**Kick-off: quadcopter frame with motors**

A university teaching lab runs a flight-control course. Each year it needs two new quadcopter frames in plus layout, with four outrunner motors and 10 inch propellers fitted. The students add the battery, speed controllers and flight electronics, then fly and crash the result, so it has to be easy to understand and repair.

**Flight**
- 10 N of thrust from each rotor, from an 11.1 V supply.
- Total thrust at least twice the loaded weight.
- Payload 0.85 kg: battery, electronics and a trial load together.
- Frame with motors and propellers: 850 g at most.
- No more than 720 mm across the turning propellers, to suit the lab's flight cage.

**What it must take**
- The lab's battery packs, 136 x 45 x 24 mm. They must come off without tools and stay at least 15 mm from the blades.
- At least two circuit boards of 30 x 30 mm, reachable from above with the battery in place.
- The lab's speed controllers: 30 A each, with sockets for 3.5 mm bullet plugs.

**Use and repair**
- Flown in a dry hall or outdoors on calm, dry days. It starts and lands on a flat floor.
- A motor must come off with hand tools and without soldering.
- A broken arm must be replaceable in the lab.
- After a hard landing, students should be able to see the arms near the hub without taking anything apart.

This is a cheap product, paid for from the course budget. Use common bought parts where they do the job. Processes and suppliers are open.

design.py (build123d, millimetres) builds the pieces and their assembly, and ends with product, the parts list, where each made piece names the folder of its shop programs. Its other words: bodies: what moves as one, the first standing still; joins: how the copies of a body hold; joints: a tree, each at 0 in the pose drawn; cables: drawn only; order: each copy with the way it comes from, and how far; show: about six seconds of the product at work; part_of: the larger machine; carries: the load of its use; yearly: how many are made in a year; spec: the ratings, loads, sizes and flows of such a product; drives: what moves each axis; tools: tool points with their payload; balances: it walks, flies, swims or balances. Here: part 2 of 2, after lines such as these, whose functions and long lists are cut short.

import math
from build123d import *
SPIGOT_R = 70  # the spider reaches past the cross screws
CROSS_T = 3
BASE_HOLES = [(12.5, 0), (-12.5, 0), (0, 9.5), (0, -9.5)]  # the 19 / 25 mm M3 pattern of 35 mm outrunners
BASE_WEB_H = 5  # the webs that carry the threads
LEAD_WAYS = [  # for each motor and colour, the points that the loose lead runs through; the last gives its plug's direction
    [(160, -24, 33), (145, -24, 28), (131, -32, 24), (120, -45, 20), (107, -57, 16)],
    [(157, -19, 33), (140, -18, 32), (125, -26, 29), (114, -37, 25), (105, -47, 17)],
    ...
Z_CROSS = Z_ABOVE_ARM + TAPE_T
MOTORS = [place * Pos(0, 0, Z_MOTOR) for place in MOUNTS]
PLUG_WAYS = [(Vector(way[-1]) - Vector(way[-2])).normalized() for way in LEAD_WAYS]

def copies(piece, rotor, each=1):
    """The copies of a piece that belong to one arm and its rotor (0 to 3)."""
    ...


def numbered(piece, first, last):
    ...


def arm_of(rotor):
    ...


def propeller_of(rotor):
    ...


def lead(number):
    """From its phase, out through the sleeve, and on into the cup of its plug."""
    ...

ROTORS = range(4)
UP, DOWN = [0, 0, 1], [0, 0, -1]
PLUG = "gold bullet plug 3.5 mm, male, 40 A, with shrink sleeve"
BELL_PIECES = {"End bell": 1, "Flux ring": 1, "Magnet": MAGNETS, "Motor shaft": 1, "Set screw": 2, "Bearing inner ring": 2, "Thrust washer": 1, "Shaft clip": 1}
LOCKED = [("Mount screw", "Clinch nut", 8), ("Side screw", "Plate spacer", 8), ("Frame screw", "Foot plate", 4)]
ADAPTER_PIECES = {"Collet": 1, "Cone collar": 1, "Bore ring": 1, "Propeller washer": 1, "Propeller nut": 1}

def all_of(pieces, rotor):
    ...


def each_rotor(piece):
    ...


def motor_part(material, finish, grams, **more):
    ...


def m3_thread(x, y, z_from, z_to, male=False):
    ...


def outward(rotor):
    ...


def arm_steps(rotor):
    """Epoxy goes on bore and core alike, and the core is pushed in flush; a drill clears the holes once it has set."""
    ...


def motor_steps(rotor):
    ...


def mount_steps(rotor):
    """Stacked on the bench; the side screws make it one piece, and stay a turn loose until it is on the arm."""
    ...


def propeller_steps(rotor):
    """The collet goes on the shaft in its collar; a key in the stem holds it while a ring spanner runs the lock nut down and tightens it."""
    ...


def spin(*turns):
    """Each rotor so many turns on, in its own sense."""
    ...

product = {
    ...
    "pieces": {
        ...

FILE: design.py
        "Motor base": motor_part("aluminium", "#d9751e anodised", 8.5, threads=[m3_thread(x, y, 0, BASE_WEB_H) for x, y in BASE_HOLES]),
        "Stator stack": motor_part("electrical steel", "steel", 16),
        "Winding U": motor_part("copper", "copper", 3.2),
        "Winding V": motor_part("copper", "copper", 3.2),
        "Winding W": motor_part("copper", "copper", 3.2),
        "Star point": motor_part("copper", "tin", 0.2),
        "Lead sleeve": motor_part("polyolefin", "black rubber", 0.1),
        "Bearing outer ring": motor_part("bearing steel", "steel", 1.2),
        "Bearing inner ring": motor_part("bearing steel", "steel", 0.6),
        "Motor shaft": motor_part("hardened steel", "steel", 6.3),
        "Thrust washer": motor_part("brass", "brass", 0.1),
        "Shaft clip": motor_part("spring steel", "blackened steel", 0.2),
        "End bell": motor_part("aluminium", "#d9751e anodised", 5.5),
        "Set screw": motor_part("steel", "blackened steel", 0.1),
        "Flux ring": motor_part("steel", "chrome", 13),
        "Magnet": motor_part("neodymium alloy", "nickel", 0.8),
        "Bullet plug": {"bought": PLUG, "material": "brass", "finish": "gold", "grams": 0.9},
        "Plug sleeve": {"bought": PLUG, "material": "polyolefin", "finish": "black rubber", "grams": 0.1},
    },
    "bodies": {
        "frame": ["Deck-1"],
        **{f"rotor {k + 1}": all_of(BELL_PIECES, k) + all_of(ADAPTER_PIECES, k) + [propeller_of(k)] for k in ROTORS},
    },
    "joins": [
        *[[wrap, arm_of(k), "glue"] for k in ROTORS for wrap in copies("Tape wrap", k) + copies("Mount tape wrap", k, 2)],
        # Epoxy, which also keeps the aluminium off the carbon
        *[[copy, arm_of(k), "glue"] for k in ROTORS for copy in ["Hub spider-1", *copies("Arm core", k), *copies("Shim ring", k, 4)]],
        *[[copy, f"Lower motor plate-{k + 1}", "press"] for k in ROTORS for copy in copies("Clinch nut", k, 2) + copies("Plate spacer", k, 2)],
        *[[f"Bore ring-{k + 1}", propeller_of(k), "press"] for k in ROTORS],
        # Medium-strength threadlocker
        *[[screw, "Hub spider-1", "glue"] for screw in each_rotor("Hub screw") + each_rotor("Frame screw")],
        *[[screw, f"Motor base-{k + 1}", "glue"] for k in ROTORS for screw in copies("Motor screw", k, 4)],
        *[[f"{screw}-{k + 1}", f"{nut}-{k + 1}", "glue"] for screw, nut, count in LOCKED for k in range(count)],
        *[[f"Collet-{k + 1}", f"Motor shaft-{k + 1}", "clamp"] for k in ROTORS],  # the propeller nut draws the jaws shut in the collar
    ],
    "joints": [{"name": f"rotor {k + 1}", "type": "hinge", "on": "frame", "moves": f"rotor {k + 1}", "at": list(MOTORS[k].position), "axis": UP} for k in ROTORS],
    # 1100 rpm/V is 8.7 mN m/A above 1.6 A of idle current: rated is at 15 A, peak at 22 A. A propeller takes 0.065 N m
    # to hover with the payload (5700 rpm, 3.9 N), and 0.16 N m for 10 N of thrust (9000 rpm), which is for bursts only
    "drives": [{"joint": f"rotor {k + 1}", "by": [f"Stator stack-{k + 1}", f"Flux ring-{k + 1}"], "rated": 0.115, "peak": 0.175, "speed": 54000, "brake": False} for k in ROTORS],
    # The arms' first modes (60 to 100 Hz) lie within the rotors' speeds, as they do with any 10 mm arm under such a motor. So each rotor
    # is balanced as mounted, to 0.5 g mm: on a resonance, at 2% damping, the motor then moves 0.06 mm and the carbon bears 5 MPa
    # The owner's pack (136 x 45 x 24) and load ride on top, along the roll arms, on foam that stands above the screw heads, 20 mm
    # under the blade tips. Their two straps pass through the gap between those arms and the deck; the boards go on the deck's corners
    "tools": [{"on": "Clear cross-1", "at": [0, 0, Z_CROSS + CROSS_T], "payload_kg": 0.85}],
    # Electrics. The frame carries no battery and no boards yet: its twelve bullet plugs are its connector.
    # Motor rail: 11.1 V, 88 A at most, from the owner's three-cell pack; the pack's plug is the isolator.
    # Motors 1 to 4: each takes 22 A at most from a 30 A three-phase speed controller of its own, through
    # three 16 AWG silicone leads: red to winding U, black to V, yellow to W, whose other ends meet at the star point.
    # Swapping two leads reverses a motor.
    # Those controllers also guard the pack against deep discharge, and stop the motors when the signal is lost.
    # There are no brakes, encoders or sensors: the controllers read the voltage induced in the idle phase.
    # The leads lie loose, as the motors came; once plugged in, they are tied along the arms, clear of the propellers.
    "cables": [lead(number) for number in range(len(LEAD_WAYS))],
    "order": [
        {"put": ["Hub spider-1"]},
        # Each arm slides on its spigot, in epoxy, up to the boss; a tap clears the threads once it has set
        *[step for k in ROTORS for step in (
            {"group": f"arm {k + 1}", "steps": arm_steps(k)},
            {"put": [f"@arm {k + 1}"], "from": outward(k), "travel": SPIGOT_R},
        )],
        {"put": ["Clear cross-1"], "from": UP, "travel": 20},
        {"put": numbered("Cross bush", 1, 8), "from": UP, "travel": 20},
        {"put": each_rotor("Frame screw"), "from": UP, "travel": 40},
        {"put": each_rotor("Hub screw"), "from": UP, "travel": 30},
        # Turned over, the tightened frame screws are studs that locate the spacers and the deck
        {"put": each_rotor("Deck spacer"), "from": DOWN, "travel": 20},
        {"put": ["Deck-1"], "from": DOWN, "travel": 20},
        *[{"put": copies("Foot", k) + copies("Foot plate", k), "from": DOWN, "travel": 15} for k in ROTORS],
        *[step for k in ROTORS for step in (
            {"group": f"motor {k + 1}", "steps": motor_steps(k)},
            {"group": f"mount {k + 1}", "steps": mount_steps(k)},
            {"put": [f"@mount {k + 1}"], "from": outward(k), "travel": 70},
            {"put": copies("Mount screw", k, 2), "from": UP, "travel": 60},
        )],
        *[{"put": copies("Bullet plug", number) + copies("Plug sleeve", number), "from": list(towards), "travel": 10} for number, towards in enumerate(PLUG_WAYS)],
        *[step for k in ROTORS for step in propeller_steps(k)],
    ],
    "show": [
        {"move": spin(1, 1, 1, 1), "seconds": 1.5},
        {"move": spin(4, 4, 4, 4), "seconds": 1.5, "steady": True},
        {"move": spin(8, 6, 8, 6), "seconds": 1.5, "steady": True},
        {"move": spin(11, 10, 11, 8), "seconds": 1.5, "steady": True},
    ],
    "carries": [{"on": ["Clear cross-1"], "newtons": 8.5}, {"on": ["Deck-1"], "newtons": 8.5}],
    "spec": {
        "grams": 700,
        "volts": 11.1,
        "loads": [{"on": f"Motor bracket-{k + 1}", "newtons": 10, "way": UP} for k in ROTORS],
    },
}
